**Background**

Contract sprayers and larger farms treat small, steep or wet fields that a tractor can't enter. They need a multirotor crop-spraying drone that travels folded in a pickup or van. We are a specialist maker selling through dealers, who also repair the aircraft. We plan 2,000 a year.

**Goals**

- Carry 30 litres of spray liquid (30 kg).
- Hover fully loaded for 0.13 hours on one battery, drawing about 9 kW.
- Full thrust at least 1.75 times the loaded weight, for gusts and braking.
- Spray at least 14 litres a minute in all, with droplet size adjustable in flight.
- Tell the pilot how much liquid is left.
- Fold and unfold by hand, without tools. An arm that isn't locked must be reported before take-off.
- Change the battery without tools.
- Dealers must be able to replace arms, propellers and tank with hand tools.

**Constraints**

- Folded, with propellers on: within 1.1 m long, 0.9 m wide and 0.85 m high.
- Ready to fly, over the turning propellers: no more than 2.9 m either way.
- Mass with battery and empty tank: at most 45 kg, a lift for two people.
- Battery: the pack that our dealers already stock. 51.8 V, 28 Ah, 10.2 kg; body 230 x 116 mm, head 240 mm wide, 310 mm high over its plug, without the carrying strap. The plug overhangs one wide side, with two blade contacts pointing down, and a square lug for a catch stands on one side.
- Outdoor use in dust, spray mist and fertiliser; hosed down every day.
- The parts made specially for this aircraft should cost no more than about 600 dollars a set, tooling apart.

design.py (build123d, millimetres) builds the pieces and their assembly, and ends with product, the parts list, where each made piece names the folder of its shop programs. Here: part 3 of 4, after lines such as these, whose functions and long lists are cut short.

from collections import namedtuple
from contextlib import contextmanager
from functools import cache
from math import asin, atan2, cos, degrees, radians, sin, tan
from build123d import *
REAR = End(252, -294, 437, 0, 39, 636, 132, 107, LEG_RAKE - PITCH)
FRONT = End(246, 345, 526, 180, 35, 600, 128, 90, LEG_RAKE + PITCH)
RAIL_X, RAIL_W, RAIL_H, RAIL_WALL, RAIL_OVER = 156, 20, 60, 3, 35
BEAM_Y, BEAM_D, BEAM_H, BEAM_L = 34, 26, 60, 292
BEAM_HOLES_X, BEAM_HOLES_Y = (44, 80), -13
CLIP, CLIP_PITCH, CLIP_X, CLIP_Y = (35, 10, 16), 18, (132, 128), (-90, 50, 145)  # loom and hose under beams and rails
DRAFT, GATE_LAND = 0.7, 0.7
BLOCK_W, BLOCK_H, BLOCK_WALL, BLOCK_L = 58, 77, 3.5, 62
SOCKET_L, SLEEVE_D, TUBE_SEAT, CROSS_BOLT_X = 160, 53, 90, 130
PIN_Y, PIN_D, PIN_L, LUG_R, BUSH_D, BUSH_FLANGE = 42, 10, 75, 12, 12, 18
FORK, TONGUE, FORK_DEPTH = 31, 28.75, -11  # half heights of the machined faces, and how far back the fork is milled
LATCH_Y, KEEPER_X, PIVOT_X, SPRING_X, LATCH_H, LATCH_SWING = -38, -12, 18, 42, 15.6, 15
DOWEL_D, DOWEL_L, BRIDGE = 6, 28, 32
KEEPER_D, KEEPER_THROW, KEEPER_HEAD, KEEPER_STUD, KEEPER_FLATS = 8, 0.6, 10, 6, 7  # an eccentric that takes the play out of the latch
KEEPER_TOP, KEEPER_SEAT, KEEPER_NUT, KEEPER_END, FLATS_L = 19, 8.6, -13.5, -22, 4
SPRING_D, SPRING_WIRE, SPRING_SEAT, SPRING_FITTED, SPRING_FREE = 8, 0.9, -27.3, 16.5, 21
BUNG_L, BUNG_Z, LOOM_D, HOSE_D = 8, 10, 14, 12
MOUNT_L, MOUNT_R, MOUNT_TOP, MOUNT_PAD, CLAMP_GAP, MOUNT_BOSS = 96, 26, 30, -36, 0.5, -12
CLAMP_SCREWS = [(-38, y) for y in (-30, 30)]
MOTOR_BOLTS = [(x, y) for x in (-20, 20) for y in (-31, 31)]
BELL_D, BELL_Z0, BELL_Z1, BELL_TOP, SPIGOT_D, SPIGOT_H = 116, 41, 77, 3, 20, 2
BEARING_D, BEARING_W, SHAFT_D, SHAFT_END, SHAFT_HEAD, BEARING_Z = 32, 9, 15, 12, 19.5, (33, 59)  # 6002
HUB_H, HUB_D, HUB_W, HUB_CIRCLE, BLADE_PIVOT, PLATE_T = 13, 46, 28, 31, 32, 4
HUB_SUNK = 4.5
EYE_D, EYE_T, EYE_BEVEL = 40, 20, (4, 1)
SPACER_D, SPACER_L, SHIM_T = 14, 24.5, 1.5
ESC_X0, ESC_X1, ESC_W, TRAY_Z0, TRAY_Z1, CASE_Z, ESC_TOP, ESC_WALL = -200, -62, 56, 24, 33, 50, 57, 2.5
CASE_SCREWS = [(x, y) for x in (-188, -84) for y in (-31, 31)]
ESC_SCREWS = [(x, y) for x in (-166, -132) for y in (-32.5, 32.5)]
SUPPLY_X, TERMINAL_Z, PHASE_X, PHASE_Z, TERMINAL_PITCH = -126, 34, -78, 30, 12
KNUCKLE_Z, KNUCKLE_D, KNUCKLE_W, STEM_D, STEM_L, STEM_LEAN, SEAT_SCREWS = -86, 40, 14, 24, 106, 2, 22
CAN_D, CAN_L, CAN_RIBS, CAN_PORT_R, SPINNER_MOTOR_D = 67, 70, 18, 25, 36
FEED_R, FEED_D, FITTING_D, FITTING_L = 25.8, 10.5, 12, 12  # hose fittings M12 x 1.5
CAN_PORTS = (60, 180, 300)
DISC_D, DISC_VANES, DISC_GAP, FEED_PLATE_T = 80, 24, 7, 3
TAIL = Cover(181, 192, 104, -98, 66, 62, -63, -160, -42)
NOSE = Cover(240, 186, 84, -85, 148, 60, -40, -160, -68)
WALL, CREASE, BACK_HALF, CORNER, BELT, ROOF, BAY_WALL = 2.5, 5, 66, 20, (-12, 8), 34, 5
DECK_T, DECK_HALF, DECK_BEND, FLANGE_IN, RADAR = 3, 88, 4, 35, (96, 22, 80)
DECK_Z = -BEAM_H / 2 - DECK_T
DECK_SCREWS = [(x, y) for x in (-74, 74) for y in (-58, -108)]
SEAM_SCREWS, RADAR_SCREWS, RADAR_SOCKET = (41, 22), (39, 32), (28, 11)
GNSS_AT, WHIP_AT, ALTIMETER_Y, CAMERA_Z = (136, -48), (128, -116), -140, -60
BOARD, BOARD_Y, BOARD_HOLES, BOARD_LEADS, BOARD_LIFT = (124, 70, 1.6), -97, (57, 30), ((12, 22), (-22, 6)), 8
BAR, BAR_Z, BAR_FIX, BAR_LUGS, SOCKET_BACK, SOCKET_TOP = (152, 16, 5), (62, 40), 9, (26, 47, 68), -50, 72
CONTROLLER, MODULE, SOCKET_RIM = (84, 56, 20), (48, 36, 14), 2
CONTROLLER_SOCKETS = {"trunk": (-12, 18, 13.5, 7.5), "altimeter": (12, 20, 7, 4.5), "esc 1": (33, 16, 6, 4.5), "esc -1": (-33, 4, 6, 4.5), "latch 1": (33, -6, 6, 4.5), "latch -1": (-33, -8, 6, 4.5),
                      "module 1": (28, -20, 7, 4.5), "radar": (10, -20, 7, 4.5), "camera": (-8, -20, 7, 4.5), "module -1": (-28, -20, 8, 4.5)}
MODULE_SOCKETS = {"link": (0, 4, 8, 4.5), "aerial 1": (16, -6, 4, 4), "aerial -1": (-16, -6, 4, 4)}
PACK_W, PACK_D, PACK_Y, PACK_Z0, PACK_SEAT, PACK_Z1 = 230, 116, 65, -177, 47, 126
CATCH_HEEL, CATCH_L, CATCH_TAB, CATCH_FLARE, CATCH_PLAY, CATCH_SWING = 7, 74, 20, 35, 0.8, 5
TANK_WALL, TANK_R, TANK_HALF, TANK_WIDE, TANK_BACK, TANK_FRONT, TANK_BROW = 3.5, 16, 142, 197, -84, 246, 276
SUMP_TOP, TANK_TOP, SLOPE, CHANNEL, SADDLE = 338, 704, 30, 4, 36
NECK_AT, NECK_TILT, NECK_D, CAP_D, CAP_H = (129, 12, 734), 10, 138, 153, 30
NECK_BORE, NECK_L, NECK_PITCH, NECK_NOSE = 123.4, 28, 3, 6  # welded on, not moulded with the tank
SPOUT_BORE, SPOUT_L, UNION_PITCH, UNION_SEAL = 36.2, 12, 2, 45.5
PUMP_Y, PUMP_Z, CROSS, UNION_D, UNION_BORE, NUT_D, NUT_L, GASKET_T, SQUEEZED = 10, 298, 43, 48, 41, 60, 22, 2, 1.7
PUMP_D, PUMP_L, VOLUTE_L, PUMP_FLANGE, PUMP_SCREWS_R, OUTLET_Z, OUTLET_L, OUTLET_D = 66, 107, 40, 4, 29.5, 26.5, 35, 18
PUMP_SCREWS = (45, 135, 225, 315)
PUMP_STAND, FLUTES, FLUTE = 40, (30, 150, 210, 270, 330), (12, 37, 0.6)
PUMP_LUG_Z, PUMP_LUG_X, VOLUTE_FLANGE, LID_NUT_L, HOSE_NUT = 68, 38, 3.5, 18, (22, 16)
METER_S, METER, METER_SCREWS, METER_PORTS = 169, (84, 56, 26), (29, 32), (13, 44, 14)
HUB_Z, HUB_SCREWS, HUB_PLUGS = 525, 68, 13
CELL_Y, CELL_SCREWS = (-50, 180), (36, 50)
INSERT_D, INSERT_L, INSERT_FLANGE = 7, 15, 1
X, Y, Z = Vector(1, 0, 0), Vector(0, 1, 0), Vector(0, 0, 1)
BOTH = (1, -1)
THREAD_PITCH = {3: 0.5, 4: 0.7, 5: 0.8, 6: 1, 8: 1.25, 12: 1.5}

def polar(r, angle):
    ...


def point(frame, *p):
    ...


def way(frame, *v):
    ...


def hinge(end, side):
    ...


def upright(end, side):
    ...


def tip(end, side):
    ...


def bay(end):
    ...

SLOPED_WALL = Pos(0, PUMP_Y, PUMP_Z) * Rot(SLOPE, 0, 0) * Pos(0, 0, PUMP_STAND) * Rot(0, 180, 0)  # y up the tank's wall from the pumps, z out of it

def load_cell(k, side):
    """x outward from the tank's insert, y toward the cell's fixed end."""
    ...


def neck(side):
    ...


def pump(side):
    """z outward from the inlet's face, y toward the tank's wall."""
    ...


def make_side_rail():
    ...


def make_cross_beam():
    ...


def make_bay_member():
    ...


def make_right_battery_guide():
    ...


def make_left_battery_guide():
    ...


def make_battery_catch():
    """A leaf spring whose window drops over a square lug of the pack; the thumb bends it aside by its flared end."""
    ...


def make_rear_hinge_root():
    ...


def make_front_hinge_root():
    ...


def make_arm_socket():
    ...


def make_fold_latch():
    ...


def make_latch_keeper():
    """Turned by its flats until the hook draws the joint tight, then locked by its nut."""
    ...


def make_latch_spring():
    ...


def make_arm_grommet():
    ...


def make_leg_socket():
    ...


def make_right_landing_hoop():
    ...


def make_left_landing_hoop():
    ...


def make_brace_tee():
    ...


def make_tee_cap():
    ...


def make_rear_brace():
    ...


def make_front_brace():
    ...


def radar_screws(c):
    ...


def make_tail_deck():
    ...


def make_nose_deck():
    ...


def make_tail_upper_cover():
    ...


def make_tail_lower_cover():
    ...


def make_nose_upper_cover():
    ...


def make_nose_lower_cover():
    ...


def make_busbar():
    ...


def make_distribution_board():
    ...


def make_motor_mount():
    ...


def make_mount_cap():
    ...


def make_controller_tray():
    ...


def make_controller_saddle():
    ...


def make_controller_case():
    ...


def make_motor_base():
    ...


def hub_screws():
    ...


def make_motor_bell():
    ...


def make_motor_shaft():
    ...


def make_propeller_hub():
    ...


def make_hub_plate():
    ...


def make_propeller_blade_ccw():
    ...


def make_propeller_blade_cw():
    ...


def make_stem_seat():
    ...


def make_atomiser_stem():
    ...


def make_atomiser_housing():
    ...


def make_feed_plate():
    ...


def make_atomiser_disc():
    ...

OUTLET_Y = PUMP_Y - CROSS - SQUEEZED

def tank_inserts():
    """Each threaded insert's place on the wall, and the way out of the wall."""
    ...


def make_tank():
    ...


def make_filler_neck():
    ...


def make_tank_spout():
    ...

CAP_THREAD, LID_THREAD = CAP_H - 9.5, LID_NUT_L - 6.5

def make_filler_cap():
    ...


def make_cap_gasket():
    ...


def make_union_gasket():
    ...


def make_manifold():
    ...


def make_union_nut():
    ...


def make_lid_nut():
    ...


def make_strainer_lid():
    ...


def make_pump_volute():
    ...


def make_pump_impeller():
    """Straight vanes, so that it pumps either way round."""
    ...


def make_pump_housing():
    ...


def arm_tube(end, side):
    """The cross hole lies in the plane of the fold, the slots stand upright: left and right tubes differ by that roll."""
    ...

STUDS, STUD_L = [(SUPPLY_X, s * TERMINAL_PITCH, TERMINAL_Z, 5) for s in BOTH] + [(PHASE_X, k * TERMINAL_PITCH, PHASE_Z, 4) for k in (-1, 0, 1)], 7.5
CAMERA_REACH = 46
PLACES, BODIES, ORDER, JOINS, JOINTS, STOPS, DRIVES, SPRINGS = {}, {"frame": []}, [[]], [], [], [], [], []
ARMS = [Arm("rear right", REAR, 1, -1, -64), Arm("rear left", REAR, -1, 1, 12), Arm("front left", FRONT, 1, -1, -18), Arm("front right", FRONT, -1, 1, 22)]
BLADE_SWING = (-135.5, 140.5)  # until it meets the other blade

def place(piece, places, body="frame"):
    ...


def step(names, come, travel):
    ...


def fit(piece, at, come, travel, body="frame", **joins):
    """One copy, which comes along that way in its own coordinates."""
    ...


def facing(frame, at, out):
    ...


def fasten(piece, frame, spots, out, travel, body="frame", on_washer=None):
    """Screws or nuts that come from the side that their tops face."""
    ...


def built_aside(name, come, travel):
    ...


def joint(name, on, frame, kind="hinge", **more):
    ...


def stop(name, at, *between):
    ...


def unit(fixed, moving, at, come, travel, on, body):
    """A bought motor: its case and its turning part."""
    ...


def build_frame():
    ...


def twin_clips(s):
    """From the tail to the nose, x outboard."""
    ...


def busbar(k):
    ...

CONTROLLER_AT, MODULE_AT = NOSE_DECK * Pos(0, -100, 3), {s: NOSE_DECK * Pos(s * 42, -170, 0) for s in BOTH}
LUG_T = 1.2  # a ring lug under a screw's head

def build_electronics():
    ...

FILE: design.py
def build_motor(arm, on, at):
    rotor, spun = arm.name + " rotor", at * Rot(0, 0, arm.angle)
    bearing = lambda z, travel: unit("Bearing outer ring", "Bearing inner ring", at * Pos(0, 0, z), Z, travel, on, rotor)
    base = fit("Motor base", at, Z, 50, on)
    with built_aside(arm.name + " shaft", way(at, -Z), 60):  # pressed in by the outer ring, with the tower's top on the anvil
        shaft = fit("Motor shaft", spun, Z, 60, rotor)
        lower = bearing(BEARING_Z[0], 60)  # pressed on by its inner ring, with the shaft's head on the anvil
    upper = bearing(BEARING_Z[1], 25)  # pressed by both rings at once, with the base and the shaft's head each backed from below
    for outer, inner in (lower, upper):
        JOINS.extend([[outer, base, "press"], [inner, shaft, "press"]])
    stator = fit("Motor stator", at, Z, 50, on, glue=base)
    with built_aside(arm.name + " bell", way(at, Z), 60):
        magnets = fit("Motor rotor magnets", spun, -Z, 40, rotor, glue=fit("Motor bell", spun, Z, 50, rotor))
    fasten("Shaft screw, thread lock", spun, [(0, 0, BELL_Z1 + SPIGOT_H)], Z, 25, rotor, "Washer M8")
    joint(rotor, on, at * Pos(0, 0, BEARING_Z[1]))
    DRIVES.append({"joint": rotor, "by": [stator, magnets], "rated": 10, "peak": 16.5, "speed": 3900 * 6, "brake": False})


def knuckle_at(arm):
    return tip(arm.end, arm.side) * Pos(0, 0, KNUCKLE_Z)


def stem_at(arm):
    return knuckle_at(arm) * Rot(0, STEM_LEAN, 0)


def build_atomiser(arm, on):
    seat, stem, disc = knuckle_at(arm), stem_at(arm), arm.name + " disc"
    can = stem * Pos(0, 0, -STEM_L - CAN_L)
    fit("Stem seat", seat, -Z, 40, on)
    fasten("Tapping screw 4.2x16", seat, [(0, s * SEAT_SCREWS, MOUNT_PAD - KNUCKLE_Z - 3.5) for s in BOTH], -Z, 20, on)
    with built_aside(arm.name + " atomiser", way(stem, -Y), 80):
        fit("Feed plate", can * Pos(0, 0, -FEED_PLATE_T), Z, 20, on)
        motor = unit("Atomiser motor", "Atomiser motor spindle", can, Z, 30, on, disc)
        fasten("Screw M3x8, thread lock", can, [(0, s * 12.5, -FEED_PLATE_T) for s in BOTH], -Z, 15, on)
        fit("Atomiser housing", can, Z, 80, on)
        fasten("Screw M3x10, thread lock", can, [(*polar(CAN_PORT_R, a), -FEED_PLATE_T) for a in CAN_PORTS], -Z, 15, on)
        fit("Atomiser disc", can * Pos(0, 0, -FEED_PLATE_T - DISC_GAP), -Z, 20, disc)
        fasten("Spindle screw, thread lock", can, [(0, 0, -FEED_PLATE_T - DISC_GAP - 2.5)], -Z, 15, disc)
        fit("Atomiser stem", stem, Z, 30, on)
        fasten("Screw M3x10, thread lock", can, [(*polar(CAN_PORT_R, a), CAN_L + 3.58) for a in CAN_PORTS], Z, 15, on)
        fit("Hose fitting", can * Pos(FEED_R, 0, CAN_L), Z, 15, on)
    fasten("Bolt M6x20", seat, [(0, 4, 0)], Y, 30, on, "Wide washer M6")
    fasten("Lock nut M6", seat, [(0, -4, 0)], -Y, 20, on, "Wide washer M6")
    joint(disc, on, can)
    DRIVES.append({"joint": disc, "by": motor, "rated": 0.17, "peak": 0.3, "speed": 20000 * 6, "brake": False})

def build_arm(arm, root):
    end, side, on, latch = arm.end, arm.side, arm.name + " arm", arm.name + " latch"
    fold, level, top = hinge(end, side), upright(end, side), tip(end, side)
    with built_aside(on, way(fold, X), 80):
        socket = fit("Arm socket", fold, X, 50, on)
        for s in BOTH:
            fit("Hinge bush", facing(fold, (0, PIN_Y, s * TONGUE), Z * s), Z, 25, on, press=socket)
        with built_aside(arm.name + " tube", way(fold, X), 100):
            tube = fit(arm.name.capitalize() + " arm tube", level, X, 50, on, glue=socket)
            fit("Arm grommet", level * Plane.YZ.offset(TUBE_SEAT).location, -Z, 20, on, glue=tube)
        fasten("Bolt M5x60", fold, [(CROSS_BOLT_X, -26, 0)], -Y, 70, on)
        fasten("Lock nut M5", fold, [(CROSS_BOLT_X, 26, 0)], Y, 20, on)
        fit("Motor mount", top, Z, 50, on, clamp=tube)
        fit("Arm lamp", top * Plane.YZ.offset(MOUNT_L / 2 + 0.05).location, -Y, 60, on)
        fit("Mount cap", top, -Z, 50, on, clamp=tube)
        fasten("Tapping screw 4.2x16", top, [(x, y, -4) for x, y in CLAMP_SCREWS], -Z, 40, on)
        with built_aside(arm.name + " motor", way(top, Z), 40):
            build_motor(arm, on, top)
        fasten("Screw M5x50, thread lock", top, [(x, y, MOUNT_BOSS) for x, y in MOTOR_BOLTS], -Z, 60, on, "Washer M5")
        tray = fit("Controller tray", top, Z, 30, on, clamp=tube)
        fit("Controller saddle", top, -Z, 60, on, clamp=tube)
        fasten("Tapping screw 3.5x19", top, [(x, y, TRAY_Z1) for x, y in ESC_SCREWS], Z, 30, on)
        module = fit("Speed controller", top, Z, 60, on, glue=tray)
        fit("Thermal pad", top, Z, 40, on, glue=module)
        for size in (4, 5):
            fasten(f"Lock nut M{size}", top, [(x, y, z + LUG_T) for x, y, z, d in STUDS if d == size], Z, 30, on)
        fit("Controller case", top, Z, 50, on)
        fasten("Tapping screw 2.9x9.5", top, [(x, y, TRAY_Z1 + 2) for x, y in CASE_SCREWS], Z, 40, on)
        if end is REAR:
            build_atomiser(arm, on)
    pin = level * Pos(0, side * PIN_Y, 0)
    springs = place("Hinge disc spring", [facing(fold, (0, PIN_Y, s * (TONGUE + 1)), Z * s) for s in BOTH])  # their drag keeps the arm folded
    step(springs, way(fold, Y), 30)
    fasten("Hinge pin", pin, [(0, 0, -PIN_L / 2)], -Z, 95)
    fasten("Lock nut M8", pin, [(0, 0, PIN_L / 2)], Z, 20)
    spring = fit("Latch spring", facing(fold, (SPRING_X, SPRING_SEAT, 0), -Y), Z, 30, on)
    lever = fit("Fold latch", fold * Pos(PIVOT_X, LATCH_Y, 0), -Y, 25, latch)
    fit("Latch pin", fold * Pos(PIVOT_X, LATCH_Y, -DOWEL_L / 2), Z * side, 70, on, press=socket)
    stud = fold * Pos(KEEPER_X, LATCH_Y - KEEPER_THROW, 0)
    keeper = fit("Latch keeper", stud, Z, 70)
    fasten("Lock nut M6", stud, [(0, 0, KEEPER_NUT)], -Z, 30)
    joint(on, "frame", fold * Pos(0, PIN_Y, 0), range=[0, end.fold], after={latch: LATCH_SWING, arm.name + " rotor": -arm.angle}, holds_by=[lever, keeper])
    joint(latch, on, fold * Pos(PIVOT_X, LATCH_Y, 0), range=[0, LATCH_SWING])
    stop(on, 0, socket, root)
    stop(on, end.fold, socket, root)
    stop(latch, 0, lever, keeper)
    stop(latch, LATCH_SWING, lever, socket)
    SPRINGS.append({"copy": spring, "from": [on, point(fold, SPRING_X, SPRING_SEAT, 0)], "to": [latch, point(fold, SPRING_X, SPRING_SEAT - SPRING_FITTED, 0)]})


def latch_sensor(arm):
    return hinge(arm.end, arm.side) * Pos(0, -BLOCK_W / 2, 0) * Rot(0, 0, DRAFT) * Pos(-23, 0, 0) * Rot(90, 0, 0)


def build_propeller(arm):
    rotor, hub = arm.name + " rotor", tip(arm.end, arm.side) * Rot(0, 0, arm.angle) * Pos(0, 0, BELL_Z1)
    fit("Propeller hub", hub, Z, 30, rotor)
    fasten("Screw M4x16, thread lock", hub, [(x, y, HUB_H - HUB_SUNK) for x, y in hub_screws()], Z, 30, rotor)
    for k in (1, 2):
        pivot, name = hub * Rot(0, 0, 180 * (k - 1)) * Pos(BLADE_PIVOT, 0, HUB_H), f"{arm.name} blade {k}"
        fit("Blade sleeve", pivot, Z, 20, rotor)
        shim = fit("Blade friction washer", pivot, Z, 30, rotor)
        blade = fit("Propeller blade " + ("CCW" if arm.hand > 0 else "CW"), pivot * Pos(0, 0, SHIM_T + EYE_T / 2), Z, 30, name)
        fit("Blade friction washer", pivot * Pos(0, 0, SHIM_T + EYE_T), Z, 20, rotor)
        fit("Blade disc spring", pivot * Pos(0, 0, EYE_T + 2 * SHIM_T), Z, 20, rotor)
        joint(name, rotor, pivot * Pos(0, 0, SHIM_T + EYE_T / 2), range=sorted(arm.hand * a for a in BLADE_SWING), holds_by=[shim, blade])  # pressed by the disc spring
    fit("Hub plate", hub * Pos(0, 0, HUB_H + SPACER_L), Z, 20, rotor)
    fasten("Blade bolt, thread lock", hub, [(s * BLADE_PIVOT, 0, HUB_H + SPACER_L + PLATE_T) for s in BOTH], Z, 45, rotor)


MANIFOLD = Pos(0, PUMP_Y, PUMP_Z)
METER_AT = SLOPED_WALL * Pos(0, METER_S, INSERT_FLANGE - CHANNEL)
SPRAY_CONTROLLER_AT = Plane((0, TANK_FRONT + INSERT_FLANGE, HUB_Z), x_dir=-X, z_dir=Y).location


def volute_at(side):
    return pump(side) * Rot(0, 0, 90 - side * 90)


def build_union(face, turn=0):
    """A nut with a right- and a left-hand thread draws two spigots onto a flat gasket; the left hand is the manifold's."""
    fit("Union gasket", face * Pos(0, 0, (SQUEEZED - GASKET_T) / 2), Z, 20)
    step(place("Union nut", [face * Pos(0, 0, SQUEEZED / 2) * Rot(turn, 0, 0) * Pos(0, 0, -NUT_L / 2)]), way(face, Z), 30)


def build_pump(side, name):
    at, flange = pump(side), pump(side) * Pos(0, 0, VOLUTE_L)
    motor = unit("Pump motor", "Pump motor spindle", flange, Z, 30, "frame", name)
    fit("Pump O-ring", flange * Pos(0, 0, -2.8), -Z, 25)
    fit("Pump impeller", flange * Pos(0, 0, -9.5), -Z, 20, name)
    fasten("Spindle screw, thread lock", flange, [(0, 0, -15.5)], -Z, 20, name)
    fit("Pump volute", volute_at(side), -Z, 40)
    fit("Pump housing", at, Z, 80)
    fasten("Tapping screw 2.9x16", at, [(*polar(PUMP_SCREWS_R, a), VOLUTE_L - VOLUTE_FLANGE) for a in PUMP_SCREWS], -Z, 60)
    fit("Pump hose fitting", facing(volute_at(side), (OUTLET_L, 0, OUTLET_Z), X), Z, 20)
    joint(name, "frame", flange)
    DRIVES.append({"joint": name, "by": motor, "rated": 0.15, "peak": 0.3, "speed": 9000 * 6, "brake": False})


def build_tank():
    tank = fit("Tank", Pos(), Z, 50)
    for side in BOTH:
        fit("Filler neck", neck(side), Z, 30, weld=tank)  # hot-plate butt welds, set by the welding jig
    fit("Tank spout", facing(Pos(), (0, OUTLET_Y, PUMP_Z), Y), Z, 30, weld=tank)
    for at, out in tank_inserts():
        fit("Tank insert", facing(Pos(), at, out), Z, 20, stake=tank)
    build_union(facing(Pos(), (0, OUTLET_Y, PUMP_Z), Y))
    fit("Manifold", MANIFOLD, Y, 80)
    fit("Strainer", facing(MANIFOLD, (0, 0.3 - CROSS, 0), Y), Z, 100)
    lid = facing(MANIFOLD, (0, CROSS, 0), Y)
    fit("Union gasket", lid * Pos(0, 0, (SQUEEZED - GASKET_T) / 2), Z, 20)
    fit("Strainer lid", lid * Pos(0, 0, SQUEEZED), Z, 20)
    fit("Lid nut", lid * Pos(0, 0, SQUEEZED + 6 - LID_NUT_L), Z, 30)
    for side, name in zip(BOTH, ("right pump", "left pump")):
        build_union(pump(side) * Pos(0, 0, -SQUEEZED), 180)
        with built_aside(name, X * side, 120):
            build_pump(side, name)
        fasten("Screw M5x18, thread lock", pump(side), [(s * PUMP_LUG_X, PUMP_STAND - INSERT_FLANGE - 4, PUMP_LUG_Z) for s in BOTH], -Y, 14, on_washer="Washer M5")
    fit("Flowmeter", METER_AT, Z, 30)
    fasten("Screw M5x18, thread lock", METER_AT, [(s * METER_SCREWS[0], t * METER_SCREWS[1], 4) for s in BOTH for t in BOTH], Z, 40)
    fit("Spray controller", SPRAY_CONTROLLER_AT, Z, 40)
    fasten("Screw M5x18, thread lock", SPRAY_CONTROLLER_AT, [(s * HUB_SCREWS, 0, 4) for s in BOTH], Z, 40)
    for k in (0, 1):
        for side in BOTH:
            fit("Load cell", load_cell(k, side), X, 70)
            fasten("Screw M5x18, thread lock", load_cell(k, side), [(4, 0, 0)], X, 70)


def build_covers():
    nose = bay(FRONT)
    with built_aside("nose lower cover", [(0, 0, -126), (0, 60, -80), (0, 200, 0)], None):
        fit("Nose lower cover", nose, Z, 50)
        fit("Height radar", nose * Pos(0, ALTIMETER_Y, NOSE.bottom), -Z, 20)
        fasten("Cover screw M3x8, nylon patch", nose, [(s * 25, ALTIMETER_Y, NOSE.bottom + WALL) for s in BOTH], Z, 100)
        fasten("Radio aerial", nose, [(s * WHIP_AT[0], WHIP_AT[1], NOSE.bottom) for s in BOTH], -Z, 20)
        fasten("Aerial nut", nose, [(s * WHIP_AT[0], WHIP_AT[1], NOSE.bottom + WALL) for s in BOTH], Z, 100)
    step(place("Tail lower cover", [bay(REAR)]), [(0, 0, -103), (0, -60, -80), (0, -160, 0)], None)
    gimbal = nose * Pos(0, FLANGE_IN - NOSE.reach, CAMERA_Z) * Rot(90, 0, 0)
    camera = place("Camera gimbal", [gimbal]) + place("Camera", [gimbal * Pos(0, 0, CAMERA_REACH)], "camera")
    step(camera, Y, 60)
    fasten("Screw M3x8, thread lock", gimbal, [(s * 29, 0, 3) for s in BOTH], Z, 60)
    joint("camera", "frame", facing(gimbal, (0, 0, CAMERA_REACH), X), range=[-20, 90])
    DRIVES.append({"joint": "camera", "by": camera, "rated": 0.05, "peak": 0.15, "speed": 90, "brake": False})
    with built_aside("nose upper cover", Z, 120):
        fit("Nose upper cover", nose, Z, 50)
        fasten("GNSS antenna", nose, [(s * GNSS_AT[0], GNSS_AT[1], NOSE.top) for s in BOTH], Z, 20)
        fasten("Aerial nut", nose, [(s * GNSS_AT[0], GNSS_AT[1], NOSE.top - WALL) for s in BOTH], -Z, 100)
    fit("Tail upper cover", bay(REAR), Z, 120)
    for end, c in ((REAR, TAIL), (FRONT, NOSE)):
        at, face = bay(end), FLANGE_IN - c.reach
        fasten("Cover screw M3x8, nylon patch", at, [(x, y, DECK_Z - WALL) for x, y in DECK_SCREWS], -Z, 80, on_washer="Washer M3")
        fasten("Cover screw M5x10, nylon patch", at, [(s * BEAM_HOLES_X[1], BEAM_HOLES_Y, BEAM_H / 2 + WALL) for s in BOTH], Z, 90)
        fasten("Tapping screw 4.2x16", at, [(s * SEAM_SCREWS[0], SEAM_SCREWS[1] - c.reach, -WALL) for s in BOTH], -Z, 120)
        fit("Obstacle radar", at * Pos(0, face, c.flange + RADAR[2] / 2) * Rot(90, 0, 0), -Y, 70)
        fasten("Screw M3x25, thread lock", at, [(x, face - RADAR[1] + 2, z) for x, z in radar_screws(c)], -Y, 50)


def build():
    build_frame()
    build_electronics()
    for k, arm in enumerate(ARMS):
        root = f"{arm.name.split()[0].title()} hinge root-{k % 2 + 1}"
        fit("Latch sensor", latch_sensor(arm), Z, 25, glue=root)
        build_arm(arm, root)
    with built_aside("tank", Z, 350):
        build_tank()
    for k in (0, 1):
        for side in BOTH:
            for piece in ("Rail sleeve", "Screw M5x30, thread lock"):
                fasten(piece, load_cell(k, side), [(RAIL_X + RAIL_W - TANK_HALF - INSERT_FLANGE, y, 0) for y in CELL_SCREWS], X, 35)
    build_covers()
    for n, (side, name) in enumerate(zip(BOTH, ("right cap", "left cap")), 1):
        at = neck(side) * Pos(0, 0, SQUEEZED)
        with built_aside(name, way(at, Z), 50):
            cap = fit("Filler cap", at, Z, 30, name)
            gasket = fit("Cap gasket", at * Pos(0, 0, -GASKET_T), -Z, 40, name, press=cap)
            fit("Vent valve", at * Pos(0, 0, 3), Z, 15, name, press=cap)
        joint(name, "frame", at, "screw", pitch=NECK_PITCH, range=[0, 3200], comes_out=True, holds_by=[gasket, f"Filler neck-{n}"])
    for arm in ARMS:
        build_propeller(arm)
    at = bay(REAR) * Pos(0, PACK_Y, 0)
    pack = fit("Battery", at, Z, 320, "battery")
    joint("battery", "frame", at, "slide", range=[0, 240], comes_out=True, after={"battery catch": CATCH_SWING}, holds_by="hand")  # carried by its strap until it seats and the catch drops in
    stop("battery", 0, pack, "Right battery guide-1")


# ======================================================================== Wiring and hoses
# VBAT, 51.8 V (58.8 full), 175 A in loaded hover: battery with its own fuse and switch > socket > busbars > a pair of AWG8 to each speed
#   controller (44 A) > three 6 mm2 phase leads to its motor (53 A). The controllers are sensorless and are commanded over CAN.
# VBAT, 21 A: busbars > AWG12 > distribution board. There: 10 A fuses to the two atomisers (7 A, speed by PWM), 8 A to the spray unit
#   (two pumps of 3 A, flowmeter and four load cells on its 5 V), 2 A to the flight controller and to the board's own converter.
# 12 V, 0.3 A from the board: rear radar, rear latch sensors. 12 V, 1.4 A from the flight controller: front and height radars, camera,
#   RTK module, radio, front latch sensors. 5 V from each speed controller: its arm's lamp.
# There is no stop button: the remote disarms the drives, and the battery's switch or pulling it out cuts them.
POWER, SIGNAL = "AWG8 silicone", "AWG26 silicone"


def end_on(copy, by, frame, at, out, **more):
    return {"on": copy, "by": by, "at": point(frame, *at), "out": way(frame, *out).normalized(), **{k: way(frame, *v) if k == "row" else v for k, v in more.items()}}


def on_board(ref, **more):
    return {"board": "Distribution board-1", "ref": ref, "keyed": "the lead's length", **more}


def on_controller(name, by):
    return end_on("Flight controller-1", by, CONTROLLER_AT, (*CONTROLLER_SOCKETS[name][:2], CONTROLLER[2] + SOCKET_RIM), Z, row=X, keyed="labelled sleeves")


def on_module(s, name, by):
    return end_on("RTK module-1" if s > 0 else "Radio receiver-1", by, MODULE_AT[s], (*MODULE_SOCKETS[name][:2], MODULE[2] + SOCKET_RIM), Z, row=X)


def on_bar(k, x, out):
    return end_on(f"Busbar-{k + 1}", "ring M5", busbar(k), (x, 0, BAR[2]), out, row=Z)


def on_spray_unit(k):
    return end_on("Spray controller-1", "M8 4", SPRAY_CONTROLLER_AT, (-k * HUB_PLUGS, -23, 12), -Y, keyed="coloured rings")


def hold(frame, at, along, **how):
    return {"at": point(frame, *at), "along": way(frame, *along).normalized(), **how}


def via(frame, *points):
    return [point(frame, *p) for p in points]


def harness(name, after, ends, holds, runs, wires=(), cables=()):
    return {"name": name, "after": after, "ends": ends, "holds": holds, "runs": runs, "wires": wires, "cables": cables}


def clipped(s, k, bore):
    """In the k-th twin clip from the tail on side s: bore -1 is the loom's, 1 the hose's."""
    return hold(twin_clips(s)[k], (bore * CLIP_PITCH / 2, 0, -CLIP[2] / 2), Y, by=f"Twin clip-{k + 1 + (s < 0) * len(twin_clips(s))}")


def cable(kind, d, start, end, *cores):
    colours = ("red", "black", "white", "blue", "yellow", "green", "grey", "brown")
    return {"kind": kind, "d": d, "from": start, "to": end, "cores": [[net, str(k + 1), str(k + 1), colours[k], amps] for k, (net, amps) in enumerate(cores)]}


def lead(name, after, a, b, path, kind, d, cores=(), holds=None):
    """One cable or hose between two ends."""
    only = cable(kind, d, "a", "b", *cores) if cores else {"kind": kind, "d": d, "from": "a", "to": "b", "colour": "white" if "hose" in kind else "black"}
    return harness(name, after, {"a": a, "b": b}, holds or {}, [["a", *path, "b"]], cables=[only])


def supply(net, amps, *signals):
    return [(net, amps), ("GND", amps), *((s, 0.01) for s in signals)]


def through_fold(arm, z):
    """From the cover in through the root's window, to the socket."""
    return via(upright(arm.end, arm.side), (-62, -32 * arm.side, z), (-34, -12 * arm.side, z), (0, 0, z), (50, 0, z))


def arm_harness(k, arm):
    """From the busbars to one speed controller; a front arm's pair runs along the side rail first."""
    top, level, tail, esc, s = tip(arm.end, arm.side), upright(arm.end, arm.side), bay(REAR), f"Speed controller-{k + 1}", 1 if "right" in arm.name else -1
    shut = f"Thermal pad-{k + 1}"
    ends = {name: end_on(esc, "ring M5", top, (SUPPLY_X, t * TERMINAL_PITCH, TERMINAL_Z), -X, row=Z, after=shut) for t, name in zip(BOTH, ("esc+", "esc-"))}
    ends["esc"] = end_on(esc, "JST GH 3", top, (-136, 0, 29.5), -X, row=Y, after=shut)
    holds = {"grommet": hold(level, (TUBE_SEAT + BUNG_L / 2, 0, BUNG_Z), X, by=f"Arm grommet-{k + 1}"), "fork": hold(top, (-222, 0, 6), X)}
    runs = [{"via": ["grommet", arm.end.arm - 308, "fork"], "cover": "braid"}, ["fork", 95, *via(top, (-180, 0, 19), (-160, 0, 29.5)), "esc"]]
    runs += [["fork", 100, *via(top, (-182, 6 * t, 18), (-160, 9 * t, 34)), name] for t, name in zip(BOTH, ("esc+", "esc-"))]
    wires = [["VBAT", "plus.1", "esc+.1", POWER + " red", 44], ["GND", "minus.1", "esc-.1", POWER + " black", 44]]
    wires += [[net, f"bus.{n}", f"esc.{n}", f"{SIGNAL} {colour}", 0.05] for n, (net, colour) in enumerate((("CANH", "white"), ("CANL", "blue"), ("GND", "black")), 1)]
    if arm.end is REAR:
        stem, hand = stem_at(arm), "R" if s > 0 else "L"
        ends |= {"plus": on_bar(0, s * BAR_LUGS[1], (s, 0.9, 0)), "minus": on_bar(1, s * BAR_LUGS[1], (s, -0.9, 0)), "bus": on_board("J6" if s > 0 else "J7"), "disc": on_board("J2" if s > 0 else "J3"),
                 "atomiser": end_on(f"Atomiser motor-{k + 1}", "lead", stem, (0, 0, -STEM_L - CAN_L + 62), Z)}
        holds |= {"join": hold(tail, (s * 98, -108, 48), (s, -0.2, 0))}
        runs += [["plus", 82, *via(tail, (s * 68, -78, 76)), "join"], ["minus", 82, *via(tail, (s * 70, -80, 26)), "join"],
                 {"via": ["bus", 95, *via(tail, (s * 58, -106, 25)), "join"], "cover": "twisted"}, ["disc", 100, *via(tail, (s * 54, -92, 38)), "join"],
                 ["join", 340, *via(tail, (s * 135, -85, 40)), *through_fold(arm, BUNG_Z + 3), "grommet"],
                 ["fork", 485, *via(top, (-150, 8, 0), (0, 8, 6), (32, 8, -22), (52, 10, -80)), *via(stem, (14, 0, -42), (1, 0, -70)), "atomiser"]]
        cables = [cable("3x1.0 silicone flex cable", 5.6, "disc", "atomiser", *supply("V_DISC_" + hand, 7, "PWM_" + hand))]
    else:
        nose = bay(FRONT)
        ends |= {"plus": on_bar(0, s * BAR_LUGS[2], (s, 0, 0)), "minus": on_bar(1, s * BAR_LUGS[2], (s, 0, 0)), "bus": on_controller(f"esc {arm.side}", "JST GH 3"), "board": on_board("J5" if s > 0 else "J4")}
        holds |= {f"clip {n + 1}": clipped(s, n, -1) for n in range(5)}
        holds["deck"] = hold(nose, (-s * (DECK_HALF - 4), -83, DECK_Z + DECK_T + (3.3 if s > 0 else 1.4)), Y, tie="Nose deck-1")
        runs += [["plus", 165, *via(tail, (s * 112, -66, 36), (s * 118, -62, -20)), "clip 1"], ["minus", 130, *via(tail, (s * 102, -60, 20), (s * 112, -56, -22)), "clip 1"],
                 ["board", 220, *via(tail, (s * 55, -118, 28), (s * 98, -96, 4), (s * 118, -62, -34)), "clip 1"],
                 {"via": ["clip 1", 178, *via(tail, (s * 133, 45, -42), (s * 146, 110, -40)), "clip 2", 150, "clip 3", 101, "clip 4"], "cover": "braid"},
                 {"via": ["clip 4", 155, *via(nose, (-s * 140, 56, -52)), "clip 5"], "cover": "braid"},
                 {"via": ["bus", 125, *via(nose, (-s * 52, -108, 20), (-s * 80, -112, -12)), "deck"], "cover": "twisted"}, ["deck", 110 if s > 0 else 100, "clip 5"],
                 ["clip 5", 345, *via(nose, (-s * 128, -58, -32), (-s * 152, -72, -8)), *through_fold(arm, BUNG_Z - 4), "grommet"]]
        if s > 0:
            ends["far"] = on_controller("trunk", "Micro-Fit 2x4")
            runs.append(["deck", 190, *via(nose, (-78, -122, -2), (-45, -106, 46)), "far"])
            cables = [cable("8x0.14 twisted-pair cable", 5.2, "board", "far", *supply("V_AVIONICS", 0.4, "CANH", "CANL", "PWM_R", "PWM_L", "LOCK_R", "LOCK_L"))]
        else:
            ends["far"] = {**on_spray_unit(-4), "amps": 8, "mm2": 0.75, "after": "@tank"}  # a power-coded plug
            runs.append(["clip 4", 225, (-150, 222, 476), (-120, 258, 452), (-80, 272, 440), "far"])
            cables = [cable("4x0.75 twisted-pair cable", 6, "board", "far", *supply("V_PUMPS", 6, "CANH", "CANL"))]
    return harness(arm.name + " arm", f"Hinge pin-{k + 1}", ends, holds, runs, wires, cables)


def tip_leads(k, arm):
    top, esc, after = tip(arm.end, arm.side), f"Speed controller-{k + 1}", f"Thermal pad-{k + 1}"
    leads = []
    for n, phase in enumerate("UVW", -1):
        ends = {"a": end_on(f"Motor stator-{k + 1}", "lead", top, (-41, n * TERMINAL_PITCH, PHASE_Z + 2.8), -X), "b": end_on(esc, "ring M4", top, (PHASE_X, n * TERMINAL_PITCH, PHASE_Z), X, row=Z)}
        leads.append(harness(f"{arm.name} phase {phase}", after, ends, {}, [["a", 26.5, "b"]], [[phase, "a.1", "b.1", "6 mm2 silicone black", 53]]))
    ends = {"a": end_on(esc, "solder", top, (-136, 19, 30), -X, row=Y, pitch=2), "b": end_on(f"Arm lamp-{k + 1}", "lead", top, (MOUNT_L / 2 - 4.65, -8, 12), -X)}
    run = ["a", 335, *via(top, (-165, 17, 31), (-192, 10, 30), (-194, 10, 10), (-160, 4, 10), (-60, -8, 12)), "b"]
    return leads + [harness(arm.name + " lamp", after, ends, {}, [run], [["+5V", "a.1", "b.1", SIGNAL + " red", 0.2], ["GND", "a.2", "b.2", SIGNAL + " black", 0.2]])]


def latch_lead(k, arm):
    at, s, rear = bay(arm.end), arm.side, arm.end is REAR
    plug = on_board("J9" if s > 0 else "J10") if rear else on_controller(f"latch {s}", "JST GH 3")
    holds = {"deck": hold(at, (s * 76, -120 if rear else -132, DECK_Z + DECK_T + 1.3), (s, 0, 0), by="tape", on=("Tail" if rear else "Nose") + " deck-1")}
    path = [75 if rear else 95, *via(at, (s * 54, -118 if rear else -126, 8 if rear else 14)), "deck", 165, *via(at, (s * 145, -98, -20), (s * 185, -62, 4 if rear else -4))]
    sensor = end_on(f"Latch sensor-{k + 1}", "lead", latch_sensor(arm), (-7, 0, 2.3), -X)
    return lead(arm.name + " latch", f"Latch sensor-{k + 1}", plug, sensor, path, "3x0.08 cable", 2.4, supply("+12V", 0.02, "LOCK_R" if "right" in arm.name else "LOCK_L"), holds)


def avionics_leads():
    tail, nose, thin, can = bay(REAR), bay(FRONT), ("4x0.08 twisted-pair cable", 3), [("+12V", 0.25), ("CANH", 0.01), ("CANL", 0.01), ("GND", 0.25)]
    radar = lambda n, end, c: end_on(f"Obstacle radar-{n}", "M5 4", bay(end), (RADAR_SOCKET[0], FLANGE_IN - c.reach - RADAR_SOCKET[1], c.flange + RADAR[2]), Z)
    face, leads = FLANGE_IN - NOSE.reach, []
    for k, (name, s, ref, net, colour, free, path) in enumerate((("plus", 1, "J1", "VBAT", "red", 145, [(24, -70, 88), (18, -85, 60)]), ("minus", -1, "J11", "GND", "black", 64, [(-24, -72, 6)]))):
        ends = {"a": on_bar(k, s * BAR_LUGS[0], (0, s, 0)), "b": {"board": "Distribution board-1", "ref": ref}}
        leads.append(harness("board " + name, "Distribution board-1", ends, {}, [["a", free, *via(tail, *path), "b"]], [[net, "a.1", "b.1", "AWG12 silicone " + colour, 21]]))
    camera = end_on("Camera gimbal-1", "lead", nose, (-8, face - 12, CAMERA_Z + 12), Z)
    altimeter = end_on("Height radar-1", "lead", nose, (0, ALTIMETER_Y, NOSE.bottom + 5), Z)
    leads += [
        lead("rear radar", "Distribution board-1", radar(1, REAR, TAIL), on_board("J8"), [108, *via(tail, (27, -157, -30), (23, -142, 8))], *thin, can),
        lead("front radar", "Radio receiver-1", radar(2, FRONT, NOSE), on_controller("radar", "JST GH 4"), [162, *via(nose, (27, face - 12, -30), (14, -195, 0), (10, -145, 16))], *thin, can),
        lead("camera", "Camera gimbal-1", camera, on_controller("camera", "JST GH 4"), [145, *via(nose, (-8, -200, -8), (-8, -145, 16))], *thin, supply("+12V", 0.25, "VIDEO", "TILT")),
        lead("height radar", "@nose lower cover", altimeter, on_controller("altimeter", "JST GH 4"), [215, *via(nose, (4, -110, -52), (12, -52, -46), (12, -46, -10), (12, -62, 18))], *thin, can),
        lead("RTK module", "RTK module-1", on_module(1, "link", "JST GH 4"), on_controller("module 1", "JST GH 4"), [80, *via(nose, (35, -143, 18))], *thin, can),
        lead("radio", "Radio receiver-1", on_module(-1, "link", "JST GH 5"), on_controller("module -1", "JST GH 5"), [80, *via(nose, (-35, -143, 18))], "5x0.08 cable", 3.2, supply("+12V", 0.35, "TX", "RX", "VIDEO"))]
    for n, (s, to_pod, to_whip) in enumerate(((1, 215, 265), (-1, 270, 190)), 1):
        pod = end_on(f"GNSS antenna-{n}", "lead", nose, (s * GNSS_AT[0], GNSS_AT[1], NOSE.top - 10), -Z)
        whip = end_on(f"Radio aerial-{n}", "lead", nose, (s * WHIP_AT[0], WHIP_AT[1], NOSE.bottom + 10), Z)
        leads.append(lead(f"GNSS antenna {n}", "RTK module-1", pod, on_module(1, f"aerial {s}", "SMA"), [to_pod, *via(nose, (s * 125, -75, 45), (s * 70 + 20, -135, 48))], "coax RG178", 1.8))
        leads.append(lead(f"radio aerial {n}", "@nose lower cover", whip, on_module(-1, f"aerial {s}", "SMA"), [to_whip, *via(nose, (s * 120, -134, -10), (s * 75 - 15, -158, 32))], "coax RG178", 1.8))
    return leads


def spray_leads():
    hose, after = ("white helix-reinforced PU hose 12x8", HOSE_D), "Load cell-4"  # the helix keeps the tight bends open; it runs the whole length, not the bends alone
    port = lambda s, u: end_on("Flowmeter-1", "fitting", METER_AT, (-s * METER_PORTS[0], u * METER_PORTS[1], METER_PORTS[2]), Y * u)
    taped = lambda frame, at, along: hold(frame, at, along, by="tape", on="Tank-1")
    leads = [lead("flowmeter", after, end_on("Flowmeter-1", "lead", METER_AT, (0, METER[1] / 2, 4), Y), on_spray_unit(0), [120, (0, 212, 442), (0, 248, 442)], "4x0.14 cable", 3.4, supply("+5V", 0.1, "FLOW_R", "FLOW_L"))]
    for n, (s, name) in enumerate(zip(BOTH, ("right", "left")), 1):
        arm, tail = ARMS[n - 1], bay(REAR)
        leads.append(lead(name + " pump hose", after, end_on(f"Pump hose fitting-{n}", "fitting", volute_at(s), (OUTLET_L + HOSE_NUT[1], 0, OUTLET_Z), X), port(s, -1), [120], *hose))
        holds = {"low": taped(SLOPED_WALL, (-s * 88, 70, 2.6), (s, 0.5, 0)), "high": taped(SLOPED_WALL, (-s * 58, METER_S + 10, 2.6), Y)}
        path = [152, *via(SLOPED_WALL, (-s * 176, 22, 36), (-s * 150, 52, 14)), "low", 126, "high", 150, (s * 48, 205, 443), (s * 22, 247, 440)]
        leads.append(lead(name + " pump", after, end_on(f"Pump motor-{n}", "lead", pump(s), (0, 0, PUMP_L), Z), on_spray_unit(s), path, "3x0.34 cable", 4.4, supply("V_PUMPS", 3, "PWM"), holds))
        for k, start in enumerate(([115, "side", 120], [110])):
            cell = load_cell(k, s)
            down = 1 if way(cell, Z).Z < 0 else -1
            holds = {"corner": taped(SLOPED_WALL, (-s * 112, 228 + 10 * k, 1.7), (s, 0.8, 0))} | ({"side": taped(Pos(), (s * (TANK_HALF + 1.7), 90, 436), Y)} if k == 0 else {})
            path = [*start, (s * 146, 150 + 10 * k, 432 + 20 * k), (s * 137, 172 + 9 * k, 433 + 5 * k), "corner", 132 - 18 * k, (s * (70 + 8 * k), 225 + 5 * k, 448 + 5 * k), (s * (36 + 12 * k), 252, 445)]
            leads.append(lead(f"{name} load cell {k + 1}", after, end_on(f"Load cell-{2 * k + n}", "lead", cell, (3, 43, 12 * down), Z * down), on_spray_unit(s * (2 + k)), path, "4x0.08 cable", 2.8, supply("+5V", 0.02, "S+", "S-"), holds))
        holds = {f"clip {m + 1}": clipped(s, m, 1) for m in range(4)}
        holds["grommet"] = hold(upright(REAR, s), (TUBE_SEAT + BUNG_L / 2, 0, -BUNG_Z), X, by=f"Arm grommet-{n}")
        path = [270, (s * 55, 229, 436), (s * 138, 238, 452), "clip 4", 101, "clip 3", 149, "clip 2", 180, *via(tail, (s * 165, 110, -42), (s * 149, 45, -42)), "clip 1",
                330, *via(tail, (s * 152, -58, -30)), *through_fold(arm, -BUNG_Z - 2)[1:], "grommet", 765, *via(tip(REAR, s), (-200, -3, -12), (-20, -4, 8), (32, -4, -22), (42, -6, -80))]
        leads.append(lead(name + " spray hose", "@tank", port(s, 1), end_on(f"Hose fitting-{n}", "fitting", stem_at(arm), (FEED_R, 0, 20 - STEM_L), Z), path, *hose, holds=holds))
    return leads


def harnesses():
    return [h for k, arm in enumerate(ARMS) for h in (arm_harness(k, arm), *tip_leads(k, arm), latch_lead(k, arm))] + avionics_leads() + spray_leads()


# ======================================================================== The product
BLACK, NYLON, GREY, STEEL, RUBBER = "#2b2e33 paint", "#26282c plastic", "#8a90a2 plastic", "stainless steel", "black rubber"
ANODISED = "#2b2e33 anodised"
ROTOR_MOTOR = "frameless brushless outrunner motor, stator 104 x 27, 36 slots, 42 poles, 85 rpm/V, 54 V 2900 W, sensorless"
SPINNER_MOTOR = "sealed brushless motor 36 x 62 with built-in sensorless driver, 52 V 360 W, 20000 rpm"
PUMP_MOTOR = "flanged brushless pump motor 42 x 56 with shaft seal and sensorless driver, 52 V 150 W, 9000 rpm"
CAMERA = "FPV camera on a one-axis servo gimbal with potentiometer, 12 V 3 W"


def made(folder, material, finish, **more):
    return {"folder": folder, "material": material, "finish": finish, **more}


def bought(name, grams, finish, **more):
    return {"bought": name, "grams": grams, "finish": finish, **more}


def standard(name):
    return {"bought": name, "material": "stainless steel 304", "finish": STEEL}


def thread(d, start, end, male=False, pitch=None):
    return {"male": male, "d": d, "pitch": pitch or THREAD_PITCH[d], "from": start, "to": end}


def copies(piece, shape):
    return [at * shape for at in PLACES[piece]]


def show():
    turns = lambda n: {f"{a.name} rotor": 90 - a.angle + a.hand * 360 * n for a in ARMS}
    spray = {name: -3600 for name in ("right pump", "left pump", "rear right disc", "rear left disc")}
    blades = lambda v: {f"{a.name} blade {k}": s * v for a in ARMS for k, s in ((1, 1), (2, -1))}
    latches = lambda v: {f"{a.name} latch": v for a in ARMS}
    folds = lambda f: {f"{a.name} arm": f * a.end.fold for a in ARMS}
    return [{"move": {**turns(2), "camera": 60}, "seconds": 1, "steady": True}, {"move": {**turns(8), **spray}, "seconds": 3, "steady": True},
            {"move": {**blades(88), **latches(LATCH_SWING), "camera": 0}, "seconds": 0.6}, {"move": folds(1), "seconds": 1.2},
            {"move": folds(0), "seconds": 1.2}, {"move": {**blades(0), **latches(0)}, "seconds": 0.6}]


PIECES = {
    "Side rail": made("side_rail", "aluminium 6063-T6", ANODISED),
    "Cross beam": made("cross_beam", "aluminium 6063-T6", ANODISED),
    "Bay member": made("bay_member", "aluminium 6063-T6", ANODISED),
    "Right battery guide": made("right_battery_guide", "aluminium 6063-T6", ANODISED),
    "Left battery guide": made("left_battery_guide", "aluminium 6063-T6", ANODISED),
    "Battery catch": made("battery_catch", "stainless spring steel 301", STEEL, flexible=True),
    "Rear hinge root": made("rear_hinge_root", "aluminium A380", BLACK),
    "Front hinge root": made("front_hinge_root", "aluminium A380", BLACK),
    "Arm socket": made("arm_socket", "aluminium A380", BLACK),
    "Fold latch": made("fold_latch", "aluminium 7075-T6", ANODISED),
    "Latch keeper": made("latch_keeper", "stainless steel 303", STEEL, threads=[thread(KEEPER_STUD, (0, 0, KEEPER_END), (0, 0, KEEPER_NUT + 1.5), True)]),
    "Latch spring": made("latch_spring", "stainless steel 304", STEEL),
    "Arm grommet": made("arm_grommet", "rubber EPDM", RUBBER),
    "Leg socket": made("leg_socket", "aluminium A380", BLACK),
    "Right landing hoop": made("right_landing_hoop", "aluminium 6061-T4", ANODISED),
    "Left landing hoop": made("left_landing_hoop", "aluminium 6061-T4", ANODISED),
    "Brace tee": made("brace_tee", "PA6-GF30", NYLON),
    "Tee cap": made("tee_cap", "PA6-GF30", NYLON),
    "Rear brace": made("rear_brace", "aluminium 6061-T6", ANODISED),
    "Front brace": made("front_brace", "aluminium 6061-T6", ANODISED),
    "Tail deck": made("tail_deck", "aluminium 5052-H32", ANODISED),
    "Nose deck": made("nose_deck", "aluminium 5052-H32", ANODISED),
    "Tail upper cover": made("tail_upper_cover", "PC-ABS", GREY),
    "Tail lower cover": made("tail_lower_cover", "PC-ABS", GREY),
    "Nose upper cover": made("nose_upper_cover", "PC-ABS", GREY),
    "Nose lower cover": made("nose_lower_cover", "PC-ABS", GREY),
    "Busbar": made("busbar", "copper", BLACK),  # epoxy-coated, bare where the socket and lugs seat; its joints, and the screw tips behind it, are sealed over after wiring
    "Distribution board": made("distribution_board", "FR4", "green plastic"),
    "Motor mount": made("motor_mount", "PA6-GF30", NYLON),
    "Mount cap": made("mount_cap", "PA6-GF30", NYLON),
    "Controller tray": made("controller_tray", "PA6-GF30 V0", NYLON),
    "Controller saddle": made("controller_saddle", "PA6-GF30", NYLON),
    "Controller case": made("controller_case", "aluminium A380", BLACK),

    "Motor base": made("motor_base", "aluminium A380", BLACK),
    "Motor bell": made("motor_bell", "aluminium A380", BLACK),
    "Motor shaft": made("motor_shaft", "stainless steel 303", STEEL),
    "Propeller hub": made("propeller_hub", "aluminium 6061-T6", ANODISED),
    "Hub plate": made("hub_plate", "aluminium 6061-T6", ANODISED),
    "Propeller blade CCW": made("propeller_blade_ccw", "PA6-GF30", NYLON),
    "Propeller blade CW": made("propeller_blade_cw", "PA6-GF30", NYLON),
    "Stem seat": made("stem_seat", "PA6-GF30", NYLON),
    "Atomiser stem": made("atomiser_stem", "PA6-GF30", NYLON),
    "Atomiser housing": made("atomiser_housing", "aluminium 6063-T6", ANODISED),
    "Feed plate": made("feed_plate", "aluminium 5052-H32", ANODISED),
    "Atomiser disc": made("atomiser_disc", "acetal (POM)", "#8c8e90 plastic"),
    "Tank": made("tank", "HDPE", "white plastic"),
    "Filler neck": made("filler_neck", "HDPE", "white plastic", threads=[thread(NECK_D, (0, 0, -9), (0, 0, -NECK_L), True, NECK_PITCH)]),
    "Tank spout": made("tank_spout", "HDPE", "white plastic", threads=[thread(UNION_D, (0, 0, -1), (0, 0, -SPOUT_L), True, UNION_PITCH)]),
    "Filler cap": made("filler_cap", "PP", NYLON, threads=[thread(NECK_D, (0, 0, 3 - CAP_H), (0, 0, 3 - CAP_H + CAP_THREAD), False, NECK_PITCH)]),
    "Cap gasket": made("cap_gasket", "rubber EPDM", RUBBER),
    "Union gasket": made("union_gasket", "rubber EPDM", RUBBER),
    "Manifold": made("manifold", "PP", "#e4e4e8 plastic", threads=[thread(UNION_D, v * CROSS, v * (CROSS - 12), True, UNION_PITCH) for v in (X, -X, Y, -Y)]),  # three of the four threads are left-handed
    "Union nut": made("union_nut", "PP", NYLON, threads=[thread(UNION_D, (0, 0, 0), (0, 0, NUT_L), False, UNION_PITCH)]),  # half of its thread is left-handed
    "Lid nut": made("lid_nut", "PP", NYLON, threads=[thread(UNION_D, (0, 0, 0), (0, 0, LID_THREAD), False, UNION_PITCH)]),
    "Strainer lid": made("strainer_lid", "PET", "clear"),
    "Pump volute": made("pump_volute", "PP-GF30", NYLON, threads=[thread(UNION_D, (0, 0, 0), (0, 0, 12), True, UNION_PITCH)]),
    "Pump impeller": made("pump_impeller", "PP-GF30", NYLON),
    "Pump housing": made("pump_housing", "PP-GF30", NYLON),
    "Rear right arm tube": bought("roll-wrapped carbon fibre tube 45 x 41 x 572, cut and slotted, right hand", 235, "#1f2124 plastic", material="carbon fibre"),
    "Rear left arm tube": bought("roll-wrapped carbon fibre tube 45 x 41 x 572, cut and slotted, left hand", 235, "#1f2124 plastic", material="carbon fibre"),
    "Front left arm tube": bought("roll-wrapped carbon fibre tube 45 x 41 x 536, cut and slotted, left hand", 220, "#1f2124 plastic", material="carbon fibre"),
    "Front right arm tube": bought("roll-wrapped carbon fibre tube 45 x 41 x 536, cut and slotted, right hand", 220, "#1f2124 plastic", material="carbon fibre"),
    "Corner sleeve": bought("spacer sleeve 6.6 x 10 x 20", 7, STEEL, material="stainless steel 304"),
    "Shear pin": standard("ISO2338 10x18"),
    "Rail sleeve": bought("spacer sleeve 5.5 x 7 x 20", 2.3, STEEL, material="stainless steel 304"),
    "Hinge pin": bought("shoulder screw 10 x 75, M8", 60, STEEL, material="stainless steel 304", threads=[thread(8, (0, 0, -PIN_L), (0, 0, -PIN_L - 13), True)]),
    "Hinge bush": bought("flanged plain bearing 10 x 12 x 9, fibre-filled polymer for 80 MPa", 0.7, "#55585c plastic", material="PA6-GF30"),  # a self-lubricating grade
    "Latch pin": standard("ISO2338 6x28"),
    "Twin clip": bought("two-part twin line clamp for 12 and 13 mm, PA66", 4, NYLON, material="PA6"),
    "Latch sensor": bought("flat inductive proximity switch, 3 mm on any metal, 12 V, NPN, IP67", 4, NYLON),
    "Motor stator": bought(ROTOR_MOTOR, 800, "copper"),
    "Motor rotor magnets": bought(ROTOR_MOTOR, 260, "steel"),
    "Bearing outer ring": standard("BEARING 6002"),  # 440C, sealed on both sides
    "Bearing inner ring": standard("BEARING 6002"),
    "Speed controller": bought("potted FOC speed controller module, 14S, 120 A, 150 A peak, CAN, 5 V lamp output", 110, "#30343a plastic", threads=[thread(d, (x, y, z), (x, y, z + STUD_L), True) for x, y, z, d in STUDS]),  # its terminals are sealed over after wiring
    "Thermal pad": bought("thermal pad 30 x 44 x 2, 5 W/mK", 7, "grey rubber", material="silicone"),
    "Arm lamp": bought("LED position lamp 5 V 1 W, IP67", 20, "white plastic"),
    "Blade sleeve": bought("spacer sleeve 8.1 x 14 x 24.5", 20, STEEL, material="stainless steel 304"),
    "Blade friction washer": bought("acetal thrust washer 14 x 26 x 1.5", 0.8, NYLON, material="acetal (POM)"),
    "Atomiser motor": bought(SPINNER_MOTOR, 215, "aluminium", threads=[thread(3, (0, s * 12.5, 0), (0, s * 12.5, 7)) for s in BOTH]),
    "Atomiser motor spindle": bought(SPINNER_MOTOR, 22, "steel", threads=[thread(3, (0, 0, -12.3), (0, 0, -2.3))]),
    "Hose fitting": bought("push-in fitting for 12 mm hose, stainless stud M12 x 1.5 with seal, and drip-stop valve", 20, NYLON, threads=[thread(FITTING_D, (0, 0, 0), (0, 0, -FITTING_L), True)]),
    "Pump hose fitting": bought("compression fitting for 12 mm hose, stainless stud M12 x 1.5 with seal, and hand nut", 16, NYLON, threads=[thread(FITTING_D, (0, 0, 0), (0, 0, -FITTING_L), True)]),
    "Pump motor": bought(PUMP_MOTOR, 240, "aluminium"),
    "Pump motor spindle": bought(PUMP_MOTOR, 19, "steel", threads=[thread(3, (0, 0, -15.3), (0, 0, -5.3))]),
    "Pump O-ring": {"bought": "ORING 40.4x2", "material": "rubber FKM"},
    "Strainer": bought("strainer cartridge 37 x 85, 50 mesh", 14, STEEL, material="stainless steel 316"),
    "Tank insert": bought("closed-end rivet nut M5, knurled, with a seal under its head", 4, STEEL, material="stainless steel 316", set=True, threads=[thread(5, (0, 0, -5), (0, 0, INSERT_FLANGE - INSERT_L))]),
    "Vent valve": bought("press-in rubber breather valve 8 mm", 1, RUBBER, material="rubber EPDM"),
    "Load cell": bought("beam load cell 50 kg, 5 V, IP67", 40, "aluminium", material="aluminium 7075-T6", threads=[thread(5, (13, y, 0), (1.5, y, 0)) for y in CELL_SCREWS]),
    "Flowmeter": bought("two-channel ultrasonic flowmeter 2 x 10 L/min, 5 V", 130, NYLON),
    "Spray controller": bought("spray control unit with weighing amplifier, 14S 10 A, CAN, IP67", 140, "#3a3d44 plastic"),
    "Battery": bought("lithium battery pack 14S 51.8 V 28 Ah with BMS protection, thermistor, fuse and anti-spark switch", 10200, "#9a9c9e plastic"),
    "Battery socket": bought("blade battery socket 60 V 300 A", 190, NYLON, threads=[thread(5, (s * BAR_FIX, SOCKET_BACK, z), (s * BAR_FIX, SOCKET_BACK + 11, z)) for s in BOTH for z in BAR_Z]),  # its contacts float
    "Board standoff": bought("hexagon standoff M3 x 8, male and female", 1.5, STEEL, material="stainless steel 304", threads=[thread(3, (0, 0, 0), (0, 0, -5), True), thread(3, (0, 0, BOARD_LIFT), (0, 0, 1))]),
    "Obstacle radar": bought("obstacle radar 24 GHz, 12 V 3 W, CAN, IP67", 140, "#6f7275 plastic"),
    "Height radar": bought("terrain radar 24 GHz, 12 V 2 W, CAN, IP67", 70, "#6f7275 plastic", threads=[thread(3, (s * 25, 0, 0), (s * 25, 0, -8)) for s in BOTH]),
    "Camera gimbal": bought(CAMERA, 55, NYLON),
    "Camera": bought(CAMERA, 30, NYLON),
    "Flight controller": bought("flight controller with IMU, barometer and 14S power module, 12 V 3 A out, conformal-coated", 150, "#3a3d44 paint"),
    "RTK module": bought("dual-antenna RTK positioning module 12 V 2 W", 40, "#3a3d44 plastic"),
    "Radio receiver": bought("2.4 GHz control and video link, air unit, 12 V 4 W", 45, NYLON),
    "Damping pad": bought("self-adhesive damping foam 70 x 50 x 3", 3, RUBBER, material="foam"),
    "GNSS antenna": bought("helical GNSS antenna, M8 stud", 25, "#77797d plastic", threads=[thread(8, (0, 0, 0), (0, 0, -10), True)]),
    "Radio aerial": bought("2.4 GHz whip antenna, M8 stud", 18, NYLON, threads=[thread(8, (0, 0, 0), (0, 0, -10), True)]),
    "Aerial nut": standard("ISO4035 M8"),
    "Terminal screw, thread lock": standard("ISO4762 M5x8"),
    "Cover screw M3x8, nylon patch": standard("ISO4762 M3x8"),
    "Cover screw M5x10, nylon patch": standard("ISO4762 M5x10"),
    "Screw M3x5, thread lock": standard("ISO4762 M3x5"),
    "Screw M3x8, thread lock": standard("ISO4762 M3x8"),
    "Screw M3x10, thread lock": standard("ISO4762 M3x10"),
    "Screw M3x20, thread lock": standard("ISO4762 M3x20"),
    "Screw M3x25, thread lock": standard("ISO4762 M3x25"),
    "Screw M4x8, thread lock": standard("ISO4762 M4x8"),
    "Screw M4x16, thread lock": standard("ISO4762 M4x16"),
    "Screw M4x20, thread lock": standard("ISO4762 M4x20"),
    "Screw M5x10, thread lock": standard("ISO4762 M5x10"),
    "Screw M5x12, thread lock": standard("ISO4762 M5x12"),
    "Screw M5x18, thread lock": standard("ISO4762 M5x18"),
    "Screw M5x30, thread lock": standard("ISO4762 M5x30"),
    "Screw M5x50, thread lock": standard("ISO4762 M5x50"),
    "Screw M6x14, thread lock": standard("ISO4762 M6x14"),
    "Screw M6x35, thread lock": standard("ISO4762 M6x35"),
    "Bolt M5x40": standard("ISO4762 M5x40"),
    "Bolt M5x60": standard("ISO4762 M5x60"),
    "Bolt M6x20": standard("ISO4762 M6x20"),
    "Washer M3": standard("ISO7089 M3"),
    "Washer M5": standard("ISO7089 M5"),
    "Washer M8": standard("ISO7089 M8"),
    "Wide washer M6": bought("wide washer 6.4 x 18 x 1.6", 2.8, STEEL, material="stainless steel 304"),
    "Hinge disc spring": bought("disc spring 20 x 10.2 x 1.1, free 1.55, 1350 N at 1.25", 2, STEEL, material="stainless spring steel 301"),
    "Blade disc spring": bought("disc spring 28 x 14.2 x 0.8, free 1.8, 490 N at 1.5", 2.9, STEEL, material="stainless spring steel 301"),
    "Spindle screw, thread lock": standard("ISO7380 M3x8"),
    "Shaft screw, thread lock": standard("ISO7380 M8x16"),
    "Blade bolt, thread lock": standard("ISO7380 M8x40"),
    "Tapping screw 2.9x9.5": standard("TAPPING 2.9x9.5"),
    "Tapping screw 2.9x16": standard("TAPPING 2.9x16"),
    "Tapping screw 3.5x9.5": standard("TAPPING 3.5x9.5"),
    "Tapping screw 3.5x19": standard("TAPPING 3.5x19"),
    "Tapping screw 4.2x16": standard("TAPPING 4.2x16"),
    "Lock nut M4": standard("ISO10511 M4"),
    "Lock nut M5": standard("ISO7040 M5"),
    "Lock nut M6": standard("ISO7040 M6"),
    "Lock nut M8": standard("ISO7040 M8"),
}

if __name__ == "__main__":
    build()
    assembly = Compound(children=[
        *copies("Side rail", make_side_rail()),  # Side rail
        *copies("Cross beam", make_cross_beam()),  # Cross beam
        *copies("Bay member", make_bay_member()),  # Bay member
        *copies("Right battery guide", make_right_battery_guide()),  # Right battery guide
        *copies("Left battery guide", make_left_battery_guide()),  # Left battery guide
        *copies("Battery catch", make_battery_catch()),  # Battery catch
        *copies("Rear hinge root", make_rear_hinge_root()),  # Rear hinge root
        *copies("Front hinge root", make_front_hinge_root()),  # Front hinge root
        *copies("Arm socket", make_arm_socket()),  # Arm socket
        *copies("Fold latch", make_fold_latch()),  # Fold latch
        *copies("Latch keeper", make_latch_keeper()),  # Latch keeper
        *copies("Latch spring", make_latch_spring()),  # Latch spring
        *copies("Arm grommet", make_arm_grommet()),  # Arm grommet
        *copies("Leg socket", make_leg_socket()),  # Leg socket
        *copies("Right landing hoop", make_right_landing_hoop()),  # Right landing hoop
        *copies("Left landing hoop", make_left_landing_hoop()),  # Left landing hoop
        *copies("Brace tee", make_brace_tee()),  # Brace tee
        *copies("Tee cap", make_tee_cap()),  # Tee cap
        *copies("Rear brace", make_rear_brace()),  # Rear brace
        *copies("Front brace", make_front_brace()),  # Front brace
        *copies("Tail deck", make_tail_deck()),  # Tail deck
        *copies("Nose deck", make_nose_deck()),  # Nose deck
        *copies("Tail upper cover", make_tail_upper_cover()),  # Tail upper cover
        *copies("Tail lower cover", make_tail_lower_cover()),  # Tail lower cover
        *copies("Nose upper cover", make_nose_upper_cover()),  # Nose upper cover
        *copies("Nose lower cover", make_nose_lower_cover()),  # Nose lower cover
        *copies("Busbar", make_busbar()),  # Busbar
        *copies("Distribution board", make_distribution_board()),  # Distribution board
        *copies("Motor mount", make_motor_mount()),  # Motor mount
        *copies("Mount cap", make_mount_cap()),  # Mount cap
        *copies("Controller tray", make_controller_tray()),  # Controller tray
        *copies("Controller saddle", make_controller_saddle()),  # Controller saddle
        *copies("Controller case", make_controller_case()),  # Controller case
        *copies("Motor base", make_motor_base()),  # Motor base
        *copies("Motor bell", make_motor_bell()),  # Motor bell
        *copies("Motor shaft", make_motor_shaft()),  # Motor shaft
        *copies("Propeller hub", make_propeller_hub()),  # Propeller hub
        *copies("Hub plate", make_hub_plate()),  # Hub plate
        *copies("Propeller blade CCW", make_propeller_blade_ccw()),  # Propeller blade CCW
        *copies("Propeller blade CW", make_propeller_blade_cw()),  # Propeller blade CW
        *copies("Stem seat", make_stem_seat()),  # Stem seat
        *copies("Atomiser stem", make_atomiser_stem()),  # Atomiser stem
        *copies("Atomiser housing", make_atomiser_housing()),  # Atomiser housing
        *copies("Feed plate", make_feed_plate()),  # Feed plate
        *copies("Atomiser disc", make_atomiser_disc()),  # Atomiser disc
        *copies("Tank", make_tank()),  # Tank
        *copies("Filler neck", make_filler_neck()),  # Filler neck
        *copies("Tank spout", make_tank_spout()),  # Tank spout
        *copies("Filler cap", make_filler_cap()),  # Filler cap
        *copies("Cap gasket", make_cap_gasket()),  # Cap gasket
        *copies("Union gasket", make_union_gasket()),  # Union gasket
        *copies("Manifold", make_manifold()),  # Manifold
        *copies("Union nut", make_union_nut()),  # Union nut
        *copies("Lid nut", make_lid_nut()),  # Lid nut
        *copies("Strainer lid", make_strainer_lid()),  # Strainer lid
        *copies("Pump volute", make_pump_volute()),  # Pump volute
        *copies("Pump impeller", make_pump_impeller()),  # Pump impeller
        *copies("Pump housing", make_pump_housing()),  # Pump housing
        *copies("Rear right arm tube", arm_tube(REAR, 1)),  # Rear right arm tube
        *copies("Rear left arm tube", arm_tube(REAR, -1)),  # Rear left arm tube
        *copies("Front left arm tube", arm_tube(FRONT, 1)),  # Front left arm tube
        *copies("Front right arm tube", arm_tube(FRONT, -1)),  # Front right arm tube
